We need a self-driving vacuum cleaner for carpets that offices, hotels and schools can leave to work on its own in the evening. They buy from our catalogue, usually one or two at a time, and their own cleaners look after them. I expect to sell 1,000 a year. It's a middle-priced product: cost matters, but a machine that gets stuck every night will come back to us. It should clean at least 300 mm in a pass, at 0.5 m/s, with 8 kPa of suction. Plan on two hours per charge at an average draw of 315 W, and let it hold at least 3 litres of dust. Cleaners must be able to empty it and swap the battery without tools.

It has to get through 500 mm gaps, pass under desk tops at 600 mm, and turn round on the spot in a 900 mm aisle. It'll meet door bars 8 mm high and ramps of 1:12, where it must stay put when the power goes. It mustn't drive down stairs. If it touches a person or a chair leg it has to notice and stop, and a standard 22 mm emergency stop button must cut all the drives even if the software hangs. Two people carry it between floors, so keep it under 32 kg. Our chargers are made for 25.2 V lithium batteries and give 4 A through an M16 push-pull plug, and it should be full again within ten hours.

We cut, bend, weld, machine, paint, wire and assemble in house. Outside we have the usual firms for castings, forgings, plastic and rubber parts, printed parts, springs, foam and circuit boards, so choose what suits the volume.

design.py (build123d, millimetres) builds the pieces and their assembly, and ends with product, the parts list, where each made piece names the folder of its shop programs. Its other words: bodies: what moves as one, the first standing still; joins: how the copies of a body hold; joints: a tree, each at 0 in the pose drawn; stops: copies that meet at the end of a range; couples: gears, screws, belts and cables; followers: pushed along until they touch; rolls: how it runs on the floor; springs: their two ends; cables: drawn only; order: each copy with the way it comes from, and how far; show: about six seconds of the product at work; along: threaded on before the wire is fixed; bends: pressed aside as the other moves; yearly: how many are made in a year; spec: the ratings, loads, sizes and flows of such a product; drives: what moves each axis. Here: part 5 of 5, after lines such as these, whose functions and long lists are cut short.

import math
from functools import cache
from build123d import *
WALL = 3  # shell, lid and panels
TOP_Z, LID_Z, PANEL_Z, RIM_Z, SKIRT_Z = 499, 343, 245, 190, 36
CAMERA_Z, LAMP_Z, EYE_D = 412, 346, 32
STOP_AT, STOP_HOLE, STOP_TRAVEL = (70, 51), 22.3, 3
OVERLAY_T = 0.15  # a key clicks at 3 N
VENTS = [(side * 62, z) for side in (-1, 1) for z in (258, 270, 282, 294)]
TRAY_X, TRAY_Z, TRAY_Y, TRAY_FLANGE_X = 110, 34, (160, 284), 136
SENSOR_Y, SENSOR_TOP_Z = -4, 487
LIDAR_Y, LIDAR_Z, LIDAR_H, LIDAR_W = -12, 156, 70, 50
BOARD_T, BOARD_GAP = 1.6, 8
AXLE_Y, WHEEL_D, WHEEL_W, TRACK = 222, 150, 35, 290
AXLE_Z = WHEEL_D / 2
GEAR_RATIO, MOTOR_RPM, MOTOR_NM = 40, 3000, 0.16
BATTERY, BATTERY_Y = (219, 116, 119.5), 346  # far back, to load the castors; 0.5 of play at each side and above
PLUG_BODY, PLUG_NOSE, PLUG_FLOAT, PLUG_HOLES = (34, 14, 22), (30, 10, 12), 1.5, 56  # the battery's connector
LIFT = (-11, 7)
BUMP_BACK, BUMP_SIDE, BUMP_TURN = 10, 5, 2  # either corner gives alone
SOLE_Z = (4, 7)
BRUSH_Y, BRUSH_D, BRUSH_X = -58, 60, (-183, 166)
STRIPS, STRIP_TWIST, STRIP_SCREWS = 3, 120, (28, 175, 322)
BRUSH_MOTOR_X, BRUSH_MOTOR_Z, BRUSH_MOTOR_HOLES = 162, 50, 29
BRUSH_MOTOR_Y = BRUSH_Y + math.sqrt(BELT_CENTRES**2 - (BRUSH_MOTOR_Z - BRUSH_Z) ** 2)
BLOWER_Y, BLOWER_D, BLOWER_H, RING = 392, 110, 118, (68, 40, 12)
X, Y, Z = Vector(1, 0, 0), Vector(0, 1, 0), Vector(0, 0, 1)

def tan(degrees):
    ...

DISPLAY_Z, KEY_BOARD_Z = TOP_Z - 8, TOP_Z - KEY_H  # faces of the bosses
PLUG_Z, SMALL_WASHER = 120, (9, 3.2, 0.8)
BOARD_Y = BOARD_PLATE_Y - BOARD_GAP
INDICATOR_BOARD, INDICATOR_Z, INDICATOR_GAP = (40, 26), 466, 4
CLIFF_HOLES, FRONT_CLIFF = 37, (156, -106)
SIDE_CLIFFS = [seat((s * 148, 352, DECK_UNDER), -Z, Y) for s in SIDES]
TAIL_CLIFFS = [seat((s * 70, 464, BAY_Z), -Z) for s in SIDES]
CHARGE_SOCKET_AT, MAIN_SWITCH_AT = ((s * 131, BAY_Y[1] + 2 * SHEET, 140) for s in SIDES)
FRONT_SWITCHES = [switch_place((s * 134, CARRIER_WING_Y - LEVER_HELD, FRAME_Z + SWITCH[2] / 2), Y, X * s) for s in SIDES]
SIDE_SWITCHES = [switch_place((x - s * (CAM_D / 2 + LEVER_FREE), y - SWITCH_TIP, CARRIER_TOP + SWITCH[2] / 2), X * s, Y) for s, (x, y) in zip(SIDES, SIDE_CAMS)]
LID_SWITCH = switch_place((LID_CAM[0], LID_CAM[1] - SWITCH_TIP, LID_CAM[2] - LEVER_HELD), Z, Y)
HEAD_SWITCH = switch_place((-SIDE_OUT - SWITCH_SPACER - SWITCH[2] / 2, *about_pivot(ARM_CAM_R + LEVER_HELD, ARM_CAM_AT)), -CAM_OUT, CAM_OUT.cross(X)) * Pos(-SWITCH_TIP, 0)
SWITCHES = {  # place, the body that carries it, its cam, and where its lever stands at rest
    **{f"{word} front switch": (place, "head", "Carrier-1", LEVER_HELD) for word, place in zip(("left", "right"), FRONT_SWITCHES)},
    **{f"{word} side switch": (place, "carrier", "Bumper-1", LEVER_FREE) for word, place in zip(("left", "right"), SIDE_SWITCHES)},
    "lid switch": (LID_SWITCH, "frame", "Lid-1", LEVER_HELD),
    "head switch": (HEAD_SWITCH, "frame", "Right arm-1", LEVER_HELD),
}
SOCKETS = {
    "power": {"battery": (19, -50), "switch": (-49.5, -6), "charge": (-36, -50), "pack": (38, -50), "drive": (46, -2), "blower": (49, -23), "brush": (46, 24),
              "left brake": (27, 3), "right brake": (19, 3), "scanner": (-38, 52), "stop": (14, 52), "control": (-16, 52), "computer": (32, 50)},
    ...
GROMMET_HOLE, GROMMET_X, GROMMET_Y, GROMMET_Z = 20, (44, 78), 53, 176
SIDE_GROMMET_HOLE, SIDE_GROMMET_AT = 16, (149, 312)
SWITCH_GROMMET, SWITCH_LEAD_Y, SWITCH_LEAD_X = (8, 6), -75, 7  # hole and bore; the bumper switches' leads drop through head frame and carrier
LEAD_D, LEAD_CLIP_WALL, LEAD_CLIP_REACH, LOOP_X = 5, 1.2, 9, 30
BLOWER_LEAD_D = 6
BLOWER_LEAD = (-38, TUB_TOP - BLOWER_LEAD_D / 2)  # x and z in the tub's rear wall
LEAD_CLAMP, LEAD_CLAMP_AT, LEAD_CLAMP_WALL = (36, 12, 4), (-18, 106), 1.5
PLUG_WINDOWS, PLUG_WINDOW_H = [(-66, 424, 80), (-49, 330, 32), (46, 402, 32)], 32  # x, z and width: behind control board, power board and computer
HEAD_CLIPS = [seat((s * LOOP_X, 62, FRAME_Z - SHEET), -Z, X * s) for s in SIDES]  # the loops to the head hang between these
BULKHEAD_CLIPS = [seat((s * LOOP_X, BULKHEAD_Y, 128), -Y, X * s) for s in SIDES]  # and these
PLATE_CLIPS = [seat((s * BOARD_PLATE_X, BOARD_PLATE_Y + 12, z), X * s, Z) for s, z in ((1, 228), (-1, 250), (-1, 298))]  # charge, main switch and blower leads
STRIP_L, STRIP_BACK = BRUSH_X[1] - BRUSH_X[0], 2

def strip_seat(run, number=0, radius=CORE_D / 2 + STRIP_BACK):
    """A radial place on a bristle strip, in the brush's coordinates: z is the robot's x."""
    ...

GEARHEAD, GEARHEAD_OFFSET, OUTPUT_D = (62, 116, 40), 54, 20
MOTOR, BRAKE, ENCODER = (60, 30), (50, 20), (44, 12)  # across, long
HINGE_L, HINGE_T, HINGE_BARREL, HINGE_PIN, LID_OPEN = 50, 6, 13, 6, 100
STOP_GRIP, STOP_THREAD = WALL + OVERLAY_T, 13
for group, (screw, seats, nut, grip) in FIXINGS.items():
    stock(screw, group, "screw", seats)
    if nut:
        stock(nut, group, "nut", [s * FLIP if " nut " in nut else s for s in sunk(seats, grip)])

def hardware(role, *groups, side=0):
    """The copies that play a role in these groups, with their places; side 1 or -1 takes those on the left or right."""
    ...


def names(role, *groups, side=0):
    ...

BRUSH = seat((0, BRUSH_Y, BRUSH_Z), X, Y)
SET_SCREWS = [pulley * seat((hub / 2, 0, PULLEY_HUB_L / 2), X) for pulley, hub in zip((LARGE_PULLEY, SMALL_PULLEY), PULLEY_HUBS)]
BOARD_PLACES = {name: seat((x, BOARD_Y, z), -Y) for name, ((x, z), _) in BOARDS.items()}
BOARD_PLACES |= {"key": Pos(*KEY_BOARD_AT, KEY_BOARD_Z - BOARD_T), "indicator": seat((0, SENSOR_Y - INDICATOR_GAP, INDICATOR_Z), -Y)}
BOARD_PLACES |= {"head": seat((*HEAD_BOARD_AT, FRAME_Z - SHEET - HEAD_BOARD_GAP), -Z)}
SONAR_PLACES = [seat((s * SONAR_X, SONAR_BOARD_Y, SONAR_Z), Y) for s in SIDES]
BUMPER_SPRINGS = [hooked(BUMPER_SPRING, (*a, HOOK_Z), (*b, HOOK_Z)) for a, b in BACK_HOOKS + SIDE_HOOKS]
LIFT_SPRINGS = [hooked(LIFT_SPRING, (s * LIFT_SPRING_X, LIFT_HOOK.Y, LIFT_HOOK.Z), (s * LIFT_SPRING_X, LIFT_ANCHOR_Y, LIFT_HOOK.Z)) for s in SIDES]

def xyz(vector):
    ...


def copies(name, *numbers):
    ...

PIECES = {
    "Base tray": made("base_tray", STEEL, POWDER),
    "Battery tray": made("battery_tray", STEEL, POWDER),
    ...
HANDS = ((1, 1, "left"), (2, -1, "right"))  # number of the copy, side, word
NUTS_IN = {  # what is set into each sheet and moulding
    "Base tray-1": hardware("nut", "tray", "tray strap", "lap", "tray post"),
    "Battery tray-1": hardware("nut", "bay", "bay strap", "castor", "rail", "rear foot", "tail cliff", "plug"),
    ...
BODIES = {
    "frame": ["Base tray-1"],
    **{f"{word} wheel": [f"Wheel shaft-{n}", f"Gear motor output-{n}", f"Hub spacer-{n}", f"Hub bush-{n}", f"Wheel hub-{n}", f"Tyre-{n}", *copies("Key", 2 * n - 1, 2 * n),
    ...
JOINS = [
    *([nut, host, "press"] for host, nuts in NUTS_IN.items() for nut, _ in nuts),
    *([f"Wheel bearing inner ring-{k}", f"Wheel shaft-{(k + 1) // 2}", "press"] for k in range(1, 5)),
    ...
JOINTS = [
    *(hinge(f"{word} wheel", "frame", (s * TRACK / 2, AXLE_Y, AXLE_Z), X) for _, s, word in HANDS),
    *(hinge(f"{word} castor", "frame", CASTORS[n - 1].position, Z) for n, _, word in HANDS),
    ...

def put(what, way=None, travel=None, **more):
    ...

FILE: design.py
def by_way(rows, travel):
    """One step for each direction that these fasteners go in by; standoffs and studs go in from behind."""
    ways = {}
    for name, place in rows:
        way = Plane(place).z_dir * (-1 if name.startswith(("Standoff", "Stud")) else 1)
        ways.setdefault(tuple(xyz(way)), []).append(name)
    return [put(group, way, travel) for way, group in ways.items()]


def screw(*groups, side=0, travel=20):
    return [step for role in ("washer", "screw") for step in by_way(hardware(role, *groups, side=side), travel)]


def bolt(group):
    return [*screw(group), *by_way(hardware("nut", group), 6)]


def with_nuts(host):
    return [put(host), *by_way(NUTS_IN[host], 22)]


def built(group, steps, way=None, travel=None, **more):
    """Puts a group together aside, then fits it."""
    return [{"group": group, "steps": steps}, put("@" + group, way, travel, **more)]


def bearing(kind, n):
    return [f"{kind} bearing inner ring-{n}", f"{kind} bearing outer ring-{n}"]


def microswitch(n, way):
    return put([f"Microswitch-{n}", f"Microswitch lever-{n}"], way, 15)


def axle_steps(n, s, word):
    return [
        put([f"Gear motor-{n}", f"Gear motor output-{n}"], Y, 100),
        *built(f"{word} axle", [
            put(f"Wheel shaft-{n}"), put(bearing("Wheel", 2 * n - 1), -X * s, 50), put(bearing("Wheel", 2 * n), X * s, 35), put(f"Hub spacer-{n}", X * s, 25),
            put(copies("Key", 2 * n - 1, 2 * n), Z, 10), put(f"Bearing housing-{n}", X * s, 60)], X * s, 60),
        *screw("housing", side=s)]


def wheel_steps(n, s, word):
    moulded = [put(f"{name}-{n}", -X * s, 40) for name in ("Wheel hub", "Tyre")]  # each is injected round the one before
    return [*built(f"{word} wheel", [put(f"Hub bush-{n}"), *moulded], X * s, 45), *screw("hub", side=s)]


def side_steps(n, s, word):
    switch = [put(names("spacer", "head switch"), -X, 10), microswitch(6, -X), *screw("head switch")] if s < 0 else []
    return [*built(f"{word} side", with_nuts(f"Side plate-{n}") + switch, X * s, 30), *screw("side top", "side foot", side=s)]


def arm_steps(n, s, word):
    strut = built(f"{word} strut", with_nuts(f"Strut-{n}") + screw("strut post", side=s), -X * s, 40)
    steps = [put(f"{word.title()} arm-1"), put(copies("Bush", n, n + 2), -X * s, 10), put(copies("Pivot sleeve", 2 * n - 1, 2 * n), -X * s, 14)]
    return [*built(f"{word} arm", steps, Z, 60), *screw("arm", side=s), *strut, *screw("strut", side=s)]


def holder_steps(n, s, word):
    return [*built(f"{word} holder", with_nuts(f"Filter holder-{n}"), Z, 20), put(f"Battery rail-{n + 2}", -Z, 20), *screw("upper rail", side=s)]


def horn_steps(n, s, word):
    board = built(f"{word} sonar", [put(f"Sonar board-{n}"), put(copies("Transducer", 2 * n - 1, 2 * n), -Y, 15)], Y, 30)
    return [put(f"{word.title()} horn-1", -Y, 60), *board, *screw("sonar", side=s)]


def both(steps):
    return [step for hand in HANDS for step in steps(*hand)]


BRUSH_STEPS = [
    put("Brush tube-1"), put("Drive stub-1", X, 25), put("Idle stub-1", -X, 30), put(copies("Spring pin", 1, 2), Y, 40),
    *(put(f"Bristle strip-{k + 1}", Plane(BRUSH * strip_seat(STRIP_L / 2, k)).z_dir, 30) for k in range(STRIPS)), *screw("strip"),
    put("Large pulley-1", X, 30), put("Set screw M3x5-1", Plane(SET_SCREWS[0]).z_dir, 8),
    put(bearing("Brush", 1), X, 12), put("Bearing cap-1", X, 12), put(bearing("Brush", 2), -X, 12), put("Wave spring-1", -X, 12), put("Idle cap-1", -X, 14),
]
HEAD_STEPS = [
    *with_nuts("Head frame-1"), put(copies("Switch grommet", 1, 2), Z, 10),
    microswitch(1, Z), microswitch(2, Z), *bolt("front switch"),
    *built("brush drive", [*with_nuts("Motor plate-1"), put(["Brush motor-1", "Brush motor rotor-1"], -X, 30), *screw("brush motor"),
                           put("Small pulley-1", X, 22), put("Set screw M3x4-1", Plane(SET_SCREWS[1]).z_dir, 8)], -Z, 80),
    *built("brush housing", with_nuts("Brush housing-1"), -Z, 80), *screw("trough"), *built("brush", BRUSH_STEPS, -Z, 70),
    put("Belt-1", in_place="wound"), *screw("motor plate"),  # the endless belt is looped over both pulleys as the brush goes in, and drawn taut by the motor plate
    *(step for n, s, word in HANDS for step in built(f"{word} roller", [put(f"Roller axle-{n}"), put(f"Roller-{n}", X * s, 20)], -Z, 40)), *screw("roller"),
    put("Head board-1", -Z, 70), put(copies("Cable clip", 1, 2), -Z, 70), *screw("head board", "head clip"),
    *both(arm_steps),
    put(names("guide", "carrier"), Z, 15),
    *built("carrier", [*with_nuts("Carrier-1"), put(copies("Switch grommet", 3, 4), Z, 10), microswitch(3, Z), microswitch(4, Z), *bolt("side switch"), put(copies("Cliff sensor", 1, 2), -Z, 20), *screw("front cliff")], Z, 30), *screw("carrier"),
    put(copies("Bumper spring", 1, 2, 3, 4), Z, 15), *screw("frame stud", "carrier stud"),
    *built("bumper", [*with_nuts("Bumper-1"), *screw("bumper post"), put(names("guide", "bumper"), -Z, 15)], Z, 110), *screw("bumper", travel=90),
    *built("sole", [put("Sole plate-1"), put("Rear lip-1", -Z, 8)], -Z, 20), *screw("sole"),
    *built("head cover", [put("Head cover-1"), put(copies("Arm cover", 1, 2), Z, 20), *screw("arm cover"), put("Rating plate-1", Z, 10)], Z, 120), *screw("head cover"),
]
SHELL_STEPS = [
    put("Shell-1"), put("Tail cover-1", Y, 40), put("Key overlay-1", Z, 10), put("Indicator lens-1", Z - Y, 20), *both(horn_steps),
    *built("sensors", [*with_nuts("Sensor bracket-1"), put("Indicator board-1", -Y, 15), put("Camera-1", -Y, 15), put(["Lamp-1", "Lamp lens-1"], -Y, 15),
                       put("Lamp bezel-1", -Y, 15), *screw("indicator", "camera")], Y, 150), *screw("sensor bracket"),
    put(["Display board-1", "Display glass-1"], -Z, 40), put("Key board-1", -Z, 40), *screw("deck boards"),
    put(["Stop button body-1", "Stop button head-1"], Z, 20), put("Stop button nut-1", -Z, 20), put("Stop button contacts-1", -Z, 20), put("Lead clamp-1", -Z, 20),
]
ORDER = [
    *with_nuts("Base tray-1"), *screw("tray post"), *both(axle_steps),
    *built("battery bay", [
        *with_nuts("Battery tray-1"), put(copies("Battery rail", 1, 2), Z, 130), *screw("rail"), put(copies("Cliff sensor", 5, 6), -Z, 20), *screw("tail cliff"),
        put(["Battery connector-1", *copies("Connector mount", 1, 2)], -Y, 30), *screw("plug"),
        *(put([f"Castor plate-{n}", f"Castor fork-{n}", f"Castor wheel-{n}"], -Z, 30) for n in (1, 2)), *screw("castor"),
        put("Main switch-1", Y, 30), put("Charging socket-1", -Y, 20), put("Socket nut-1", Y, 15)], Y, 40), *screw("lap"),
    *both(wheel_steps),
    *built("bulkhead", [*with_nuts("Bulkhead-1"), put(copies("Grommet", 5, 6, 7, 8) + copies("Cable clip", 3, 4), -Y, 10), *screw("bulkhead clip")], -Y, 50), *screw("bulkhead foot"),
    *built("deck", [put("Deck-1"), put("Hinge post-1", Z, 10), *by_way(NUTS_IN["Deck-1"] + NUTS_IN["Hinge post-1"], 22), put(copies("Grommet", 1, 2, 3, 4) + copies("Small grommet", 1, 2), Z, 10),
                    put(copies("Cliff sensor", 3, 4), -Z, 20), *screw("side cliff"), *both(holder_steps), put("Under-cover-1", -Z, 30), *screw("under-cover")], Z, 60),
    *screw("tray", "bay", "bulkhead top"), put(copies("Carrying strap", 1, 2), Z, 20), *screw("tray strap", "bay strap"),
    *both(side_steps),
    *built("board plate", [*with_nuts("Board plate-1"), microswitch(5, X), put("Cable clip-5", X, 15), put(["Cable clip-6", "Large cable clip-1"], -X, 15), *bolt("lid switch"), *screw("plate clip"),
                           put("Lid magnet-1", Z, 10), *screw("magnet"),
                           *built("riser", [put("Riser-1"), put(copies("Pipe clip", 1, 2), Z, 110)], Y, 30), *screw("clip")], Z, 80), *screw("board plate"),
    put(["Power board-1", "Drive board-1", "Control board-1", "Computer-1"], -Y, 130), *screw("boards"),
    *built("scanner", [put("Scanner bracket-1"), put(["Laser scanner-1", "Scanner cap-1"], -Z, 30), *screw("lidar")], Z, 70), *screw("scanner foot"),
    *built("tub", [*with_nuts("Blower tub-1"), *(put(f"Filter seal-{n}", X * s, 20) for n, s, _ in HANDS)], Z, 140), *screw("tub"), put("Blower ring-1", Z, 100),
    *built("blower", [put("Blower ring-2"), put(["Blower-1", "Blower impeller-1"], -Z, 20)], Z, 140),
    *built("air unit", [*with_nuts("Dust box-1"), put("Inlet port-1", -Y, 25), put("Outlet port-1", path=[[0, -30, 0], [0, 0, 150]]), put("Upper hose-1", -Y, 30), put("Hose cuff-1", Y, 30),
                        *built("cap", [put("Blower cap-1"), put("Case seal-1", -Z, 25)], Y, 30)], Z, 260),
    *screw("box", "blower cap"), *(put(f"Exhaust filter-{n}", Z + X * s * tan(1), 140) for n, s, _ in HANDS),
    put("Pre-filter-1", Z, 150), put("Dust bag-1", path=[[0, 11, 0], [0, 0, 270]]),
    *built("dust cover", [put("Dust cover-1"), put("Gasket-1", -Z, 20)], Z, 30), *screw("dust cover"),
    *built("head", HEAD_STEPS, path=[[0, -55, 0], [0, 0, -200]]), *screw("pivot"), put(copies("Lift spring", 1, 2), -Z, 10), put("Lower hose-1", -Z, 200),
    *built("shell", SHELL_STEPS, Z, 320), *screw("shell"),  # its leads are then plugged in through the lid's opening
    *built("lid", [put("Lid-1"), put("Lid strike-1", -Z, 10), put(["Hinge fixed leaf-1", "Hinge moving leaf-1"], Y, 20), put(names("screw", "lid"), Y, 25), put(names("washer", "lid"), -Y, 15), put(names("nut", "lid"), -Y, 15)], Z, 170), *screw("hinge"),
    put("Left side panel-1", X, 30), put("Right side panel-1", -X, 30), *screw("panel"),
    put("Battery-1", Y, 200), put("Rear panel-1", Y, 120), *screw("rear top", "rear foot"),
]


# ---------------------------------------------------------------- cables
CABLE_BEND, SWITCH_TERMINAL = 3.8, 9.3  # radius in diameters; tips of a microswitch's terminals from its holes


def laid(body, corners, d):
    """Points and directions along a run of straights, with a bend at each corner."""
    corners = [Vector(c) for c in corners]
    runs = [b - a for a, b in zip(corners, corners[1:])]
    ways = [run.normalized() for run in runs]
    wanted = [0, *(CABLE_BEND * d * tan(a.get_angle(b) / 2) for a, b in zip(ways, ways[1:])), 0]
    share = [min(1, (run.length - 0.5) / max(a + b, 0.1)) for run, a, b in zip(runs, wanted, wanted[1:])]
    points = [(corners[0], ways[0])]
    for k in range(1, len(runs)):
        before, after, back = ways[k - 1], ways[k], wanted[k] * min(share[k - 1], share[k])
        crown = corners[k] + (after - before).normalized() * back * tan(before.get_angle(after) / 4)
        points += [(corners[k] - before * back, before), (crown, (before + after).normalized()), (corners[k] + after * back, after)]
    return [[body, xyz(at), xyz(way)] for at, way in [*points, (corners[-1], ways[-1])]]


def cable(d, *corners, **legs):
    """On the frame alone, or in legs by body, between which it hangs free."""
    return {"d": d, "finish": "black rubber", "through": [point for body, run in (legs or {"frame": corners}).items() for point in laid(body, run, d)]}


def into(board, socket, reach, place=None):
    """The last straight of a lead, into a socket."""
    place = place or BOARD_PLACES[board]
    return [(place * Pos(*SOCKETS[board][socket], BOARD_T + out)).position for out in (reach, 0)]


def out_of(*socket):
    return into(*socket)[::-1]


def link(d, one, other, reach):
    return cable(d, *out_of(*one, reach), *into(*other, reach))


def terminals(switch, reach):
    """From a switch's terminals to a point that lies reach from its holes."""
    return [(switch * Pos(0, -out)).position for out in (SWITCH_TERMINAL, reach)]


def through_deck(x, z, top, y=GROMMET_Y):
    """Forward into the under-cover's bulge, and up through a grommet."""
    return [(x, y, z), (x, y, top)]


def from_bay(x, top):
    return [(x, SIDE_GROMMET_AT[1], MAIN_SWITCH_AT[2]), (x, SIDE_GROMMET_AT[1], top)]


def from_motor(x, y, z, *rest):
    """Forward from a wheel motor, its brake or its encoder, whose front lies y from its axis."""
    return [(x, AXLE_Y + GEARHEAD_OFFSET - y, z), (x, AXLE_Y, z), *rest]


def side_cliff_lead(s, *rest):
    x, y = s * (SIDE_GROMMET_AT[0] + 3.5), SIDE_GROMMET_AT[1] + 1
    return cable(3, (x, SIDE_CLIFFS[0].position.Y - 14.75, 193), (x, y, 193), (x, y, 250), (x, 72, 250), *rest)


def tail_cliff_lead(s, *rest):
    x, y, wall = s * (SIDE_GROMMET_AT[0] + 2), SIDE_GROMMET_AT[1] - 3.5, s * (TRAY_X + 7)
    return cable(3, (s * 80, TAIL_CLIFFS[0].position.Y - 6.5, 62), (s * 80, 448, 62), (wall, 425, 62), (wall, 330, 90), (x, y, 112), (x, y, 243), (x, 62, 243), *rest)


def in_clip(clip, *offsets, d=LEAD_D):
    """Points on a cable clip's axis, each given as a shift from its middle."""
    return [(clip * Pos(0, 0, d / 2 + LEAD_CLIP_WALL)).position + offset for offset in offsets]


def head_loop(n, rise):
    """A lead to the head dips under its bulkhead clip, which gives the slack for the head's whole swing."""
    foot, top = in_clip(BULKHEAD_CLIPS[n], Z * -78, Z * rise)
    return [foot - Y * 25, foot, top]


def front_switch_lead(switch, *rest):
    start, over = terminals(switch, switch.position.Y - SWITCH_LEAD_Y)
    return cable(1.4, head=[start, over, (over.X, over.Y, UNDER_FRAME_Z), *rest])


def side_switch_lead(switch, z, x, y, socket):
    """Drops through the carrier, and crosses its stroke before it runs on under the head frame."""
    start, over = terminals(switch, abs(switch.position.X) - SWITCH_LEAD_X)
    plug = into("head", socket, 12)
    return cable(1.4, carrier=[start, over, (over.X, over.Y, z), (over.X - 8, over.Y, z)], head=[(x, -80, z), (x, y, z), (plug[0].X, y, z), plug[0] - Y * 18, *plug])


def front_cliff_lead(s, *rest):
    x, y = FRONT_CLIFF
    return cable(2.5, carrier=[(s * (x - 14.75), y, UNDER_FRAME_Z), (s * (x - 30), y, UNDER_FRAME_Z)], head=[(s * 82, -80, 67.5), *rest])


def behind(board, socket):
    return (BOARD_PLACES[board] * Pos(*SOCKETS[board][socket])).position


def shell_lead(d, slot, run, socket, loop_y=130):
    """Through one of the clamp's eight slots, over the board plate, and into a socket on the back of a board."""
    x, z = LEAD_CLAMP_AT[0] + (slot - 3.5) * LEAD_CLAMP[0] / 8, TOP_Z - WALL - LEAD_CLAMP_WALL - LEAD_CLAMP[2] / 2
    return cable(d, *run, (x, 66, 470), (x, 88, z), (x, loop_y, z), (socket.X, loop_y, socket.Z), socket)


PLUG_FRONT, UNDER_FRAME_Z = BATTERY_Y - 1 - PLUG_BODY[1], 70
CABLES = [
    # supply
    cable(7, (-6, PLUG_FRONT, PLUG_Z), (-6, 295, PLUG_Z), (-44, 225, 178), (-44, 55, 178), *into("power", "battery", BOARD_Y - BOARD_T - 55)),
    cable(3, (-14, PLUG_FRONT, PLUG_Z), (-14, 312, PLUG_Z), (-75, 235, 179), *through_deck(-75, 179, 218, 56), (-62, 40, 234), *into("power", "pack", 42)),
    cable(LEAD_D, (-131, 401, 140), (-131, 350, 140), *from_bay(-146.5, 232), (-146.5, 220, 232), *in_clip(PLATE_CLIPS[1], Y * 25, Y * -51.6), *into("power", "switch", 30)),
    cable(LEAD_D, (131, 409, 140), (131, 350, 140), *from_bay(146.5, 228), (146.5, 180, 228), *in_clip(PLATE_CLIPS[0], Y * 25, Y * -36), (112, 32, 242), *into("power", "charge", 50)),
    link(4.5, ("power", "drive"), ("drive", "supply"), 22),
    link(4, ("power", "control"), ("control", "power"), 22),
    cable(4, *out_of("power", "computer", 26), (18, 56, 361), (18, BOARD_Y - BOARD_T, 361)),
    # motors
    cable(5, *from_motor(53, MOTOR[0] / 2, 90, (82, 180, GROMMET_Z), (82, GROMMET_Y, GROMMET_Z)), *into("drive", "left motor", BOARD_Y - BOARD_T - GROMMET_Y)),

    cable(5, *from_motor(-53, MOTOR[0] / 2, 90, (47, 195, 174)), *through_deck(47, 174, 238, 55), into("drive", "right motor", 0)[1]),
    cable(4, *from_motor(12, ENCODER[0] / 2, AXLE_Z, (74, 168, 178)), *through_deck(74, 178, 298), *into("drive", "left sensors", 29)),
    cable(4, *from_motor(-12, ENCODER[0] / 2, AXLE_Z, (41, 168, 179)), *through_deck(41, 179, 270, 55), *into("drive", "right sensors", 27)),
    cable(3, *from_motor(28, BRAKE[0] / 2, AXLE_Z, (32, 180, 85), (-41.5, 162, 171.5)), *through_deck(-41.5, 171.5, 260, 48.5), *into("power", "left brake", 34)),
    cable(3, *from_motor(-28, BRAKE[0] / 2, AXLE_Z, (-46.5, 165, 171.5)), *through_deck(-46.5, 171.5, 260, 48.5), *into("power", "right brake", 34)),
    cable(BLOWER_LEAD_D, (-24, BLOWER_Y + 25.5, 286), (BLOWER_LEAD[0], 443, BLOWER_LEAD[1]), (BLOWER_LEAD[0], 493, BLOWER_LEAD[1]), (-146, 408, 298), (-146, 170, 298),
          *in_clip(PLATE_CLIPS[2], Y * 25, Y * -45.6, d=BLOWER_LEAD_D), *into("power", "blower", 24)),
    cable(LEAD_D, head=[(BRUSH_MOTOR_X - 78, BRUSH_MOTOR_Y, BRUSH_MOTOR_Z), (LOOP_X, BRUSH_MOTOR_Y, BRUSH_MOTOR_Z), *in_clip(HEAD_CLIPS[0], Y * -13, Y * 6)],
          frame=[*head_loop(0, 37), (44, 85, 165), *through_deck(44, 165, 262, 49), *into("power", "brush", 40)]),
    # head
    cable(LEAD_D, head=[*out_of("head", "control", 24), (-60, 26, 46.4), *in_clip(HEAD_CLIPS[1], Y * -22, Y * 6)],
          frame=[*head_loop(1, 38), (-80, 88, 166), *through_deck(-80, 166, 250, 50), (-96, 38, 300), *into("control", "head", 44)]),
    front_switch_lead(FRONT_SWITCHES[0], (120, -46, 72), (-111, -46, 72), (-111, -21, 58.4), *into("head", "front left", 12)),
    front_switch_lead(FRONT_SWITCHES[1], (-138, -45, UNDER_FRAME_Z), (-138, -21, 58.4), *into("head", "front right", 12)),
    side_switch_lead(SIDE_SWITCHES[0], 70, -30, -50, "side left"),
    side_switch_lead(SIDE_SWITCHES[1], 72, -42, -54, "side right"),
    front_cliff_lead(1, (82, -36, 67.5), (-55, -36, 67.5), (-78, 16, 58.4), *into("head", "cliff left", 12)),
    front_cliff_lead(-1, (-82, -36, 67.5), (-100, -16, 58.4), *into("head", "cliff right", 12)),
    # sensors on the frame
    side_cliff_lead(1, (120, 40, 335), *into("control", "side cliff left", 44)),
    tail_cliff_lead(1, (116, 46, 325), *into("control", "tail cliff left", 34)),
    side_cliff_lead(-1, (-146, 62, 310), *into("control", "side cliff right", 24)),
    tail_cliff_lead(-1, (-140, 48, 310), *into("control", "tail cliff right", 32)),
    cable(2.5, *terminals(HEAD_SWITCH, 20), (-177, 195, 178), (-177, 195, 262), (-158, 85, 262), (-138, 66, 400), *into("control", "head switch", 16)),
    cable(2.5, *terminals(LID_SWITCH, 23), (136, 72, 431), (100, 50, 431), *into("control", "lid switch", 30)),
    cable(3, (-LIDAR_W / 2, 4, 214), (-39, 4, 214), (-39, 4, 270), (-80, 50, 336), *into("power", "scanner", 28)),
    cable(4, (LIDAR_W / 2, 4, 214), (41, 4, 214), (41, 4, 300), (18, 50, 375), (18, BOARD_Y - BOARD_T, 375)),
    cable(3, *out_of("control", "computer", 20), (18, 62, 392), (18, BOARD_Y - BOARD_T, 392)),
    link(3, ("control", "drive"), ("drive", "control"), 20),
    # the shell's own leads
    shell_lead(3, 0, [*[(BOARD_PLACES["key"] * Pos(*SOCKETS["key"]["control"], -down)).position for down in (0, 30)], (-50, 45, 458)], behind("control", "keys")),
    shell_lead(3, 1, [(-29, 30, DISPLAY_Z - BOARD_T), (-29, 30, 470)], behind("control", "display")),
    shell_lead(3, 2, [*out_of("sonar", "control", 15, SONAR_PLACES[1]), (-60, 18, 300), (-25, 30, 450)], behind("control", "sonar right")),
    shell_lead(2.5, 3, [(0, SENSOR_Y, LAMP_Z - 7), (0, 12, LAMP_Z - 7), (-20, 30, 440)], behind("control", "lamp")),
    shell_lead(2.5, 4, [(7, -11, INDICATOR_Z - 5.5), (7, -11, 443), (-34, -11, 443), (-34, 12, 462), (-16, 40, 462)], behind("control", "indicator")),
    shell_lead(3, 5, [*out_of("sonar", "control", 15, SONAR_PLACES[0]), (56, 18, 300), (-11, 34, 440)], behind("control", "sonar left")),
    shell_lead(4, 6, [(65, 42, TOP_Z + OVERLAY_T - STOP_THREAD - 32), (65, 42, 434), (-7, 42, 440)], behind("power", "stop"), 138),
    shell_lead(4, 7, [(0, SENSOR_Y, CAMERA_Z), (0, 22, CAMERA_Z), (0, 30, 455)], Vector(PLUG_WINDOWS[2][0], BOARD_Y, PLUG_WINDOWS[2][1])),
]

WHEEL_SPEED = 6 * MOTOR_RPM / GEAR_RATIO  # degrees a second
WHEEL_TORQUE = round(0.8 * MOTOR_NM * GEAR_RATIO, 1)  # the gearhead passes 80 %

product = {
    "name": "Autonomous carpet vacuum",
    "yearly": 1000,
    "pieces": PIECES,
    "bodies": BODIES,
    "joins": JOINS,
    "joints": JOINTS,
    "stops": [
        *({"joint": "head", "at": end, "between": ["Left arm-1", "Bush-3"]} for end in LIFT),
        *({"joint": "carrier.slide", "at": end, "between": ["Carrier-1", names("guide", "carrier")[0]]} for end in (0, BUMP_BACK)),
        *({"joint": "bumper", "at": end, "between": [names("guide", "bumper")[0], "Carrier-1"]} for end in (-BUMP_SIDE, BUMP_SIDE)),
        {"joint": "lid", "at": 0, "between": ["Lid strike-1", "Lid magnet-1"]},
        {"joint": "lid", "at": LID_OPEN, "between": ["Hinge moving leaf-1", "Hinge fixed leaf-1"]},
        {"joint": "stop button", "at": STOP_TRAVEL, "between": ["Stop button head-1", "Stop button body-1"]},
    ],
    "couples": [{"follows": "brush rotor", "drive": "brush", "between": ["Small pulley-1", "Large pulley-1"], "belt": "Belt-1"}],
    "rolls": {"along": [0, -1, 0], "wheels": [[f"{word} {joint}", f"{tyre}-{n}"] for joint, tyre in (("wheel", "Tyre"), ("castor wheel", "Castor wheel"), ("roller", "Roller")) for n, _, word in HANDS]},
    "bends": [["Lower hose-1", "Brush housing-1"], ["Lower hose-1", "Head frame-1"], ["Lower hose-1", "Head cover-1"]],
    "followers": [{"joint": name, "between": [f"Microswitch lever-{n}", cam], "toward": 1} for n, (name, (_, _, cam, _)) in enumerate(SWITCHES.items(), 1)],
    "springs": [
        *({"copy": f"Lift spring-{n}", "from": ["head", xyz(a)], "to": ["frame", xyz(b)]} for n, (a, b) in enumerate(LIFT_SPRINGS, 1)),
        *({"copy": f"Bumper spring-{n}", "from": ["head" if n < 3 else "carrier", xyz(a)], "to": ["carrier" if n < 3 else "bumper", xyz(b)]} for n, (a, b) in enumerate(BUMPER_SPRINGS, 1)),
    ],
    "drives": [
        *({"joint": f"{word} wheel", "by": [f"Gear motor-{n}", f"Gear motor output-{n}"], "rated": WHEEL_TORQUE, "peak": 8, "speed": WHEEL_SPEED, "brake": True} for n, _, word in HANDS),
        {"joint": "brush", "by": ["Brush motor-1", "Brush motor rotor-1"], "rated": 0.35, "peak": 0.9, "speed": 9000},
        {"joint": "impeller", "by": ["Blower-1", "Blower impeller-1"], "rated": 0.06, "peak": 0.09, "speed": 150000},
    ],
    # Rails, all on the power board but the last
    #   25.2 V, 16 A and 26 A peak: battery, through a 25 A fuse; the controller measures its volts and the pack's temperature
    #   charging, 4 A: socket, 7 A fuse and two diodes side by side; the charger reads the pack's second thermistor on the third pin
    #   25.2 V for motors: behind two relays of 30 A in series. The first charges the rail through 22 ohms, and the second closes when its volts stand;
    #     volts that come or stay out of turn show a welded contact. Each contact of the stop button feeds one coil, so it cuts all four motors.
    #     Then a fuse of 10 A for the drive board, 15 A for the blower and 7 A for the brush
    #   25.2 V for the converters, 2 A: 5 A fuse and main switch; without them the relays fall off
    #   12 V, 3 A: converter, for relay coils, brakes and scanner
    #   5 V, 3 A: converter, for computer, control board, sonars, cliff sensors, display, indicator and lamp
    #   5 V, 1 A: converter on the drive board, for its controller and the motors' sensors
    # Motors, sensors and switches
    #   wheel motors, 2.6 A and 5 A peak: a three-phase bridge each on the drive board; 3 x 0.75 mm2; Halls and encoder on 7 cores
    #   wheel brakes, 0.25 A each: power board, beside the second relay's coil, so stop button, main switch and a flat battery all let them fall in; 2 cores
    #   blower, 8 A: its own driver, from the motor rail; 4 x 1 mm2 and two cores for speed input and speed signal, which shows a blocked hose
    #   brush motor, 3 A and 8 A peak: MOSFET and shunt on the power board; 2 x 1 mm2, with a free loop to the head
    #   stop button: power board, 4 cores; battery thermistors: power board, 3 cores
    #   four bumper switches and two front cliff sensors: head board, then 8 cores with a free loop to the control board
    #   side and tail cliff sensors, sonar boards, lid and head switches, keys, display, indicator and lamp: control board, a lead each
    #   tilt sensor: on the control board; it slows the machine down ramps
    #   scanner and camera: computer, by USB; computer, control board and drive board share a CAN bus
    "cables": CABLES,
    "order": ORDER,
    "show": [
        {"light": True, "move": {"roll": 300, "brush": 1440, "impeller": 2880}, "seconds": 2, "steady": True},
        {"move": {"roll": 380, "head": 6, "brush": 2160}, "seconds": 0.8},
        {"move": {"roll": 460, "head": 0, "brush": 2880, "carrier.slide": BUMP_BACK, "bumper": 4}, "seconds": 0.8},
        {"move": {"roll": 0, "carrier.slide": 0, "bumper": 0}, "seconds": 1.2},
        {"move": {"stop button": STOP_TRAVEL, "lid": 90}, "seconds": 1.2},
        {"move": {"stop button": 0, "lid": 0}, "seconds": 1},
    ],
    "spec": {
        "size": [406, 636, 511], "grams": 28000, "volts": 25.2, "watts": 315, "run_hours": 2,
        "flows": [{"of": "air", "bar": 0.08, "in": [0, BRUSH_Y - 18, SOLE_Z[1]], "out": [VENTS[0][0], 481, VENTS[0][1]]}],
    },
}
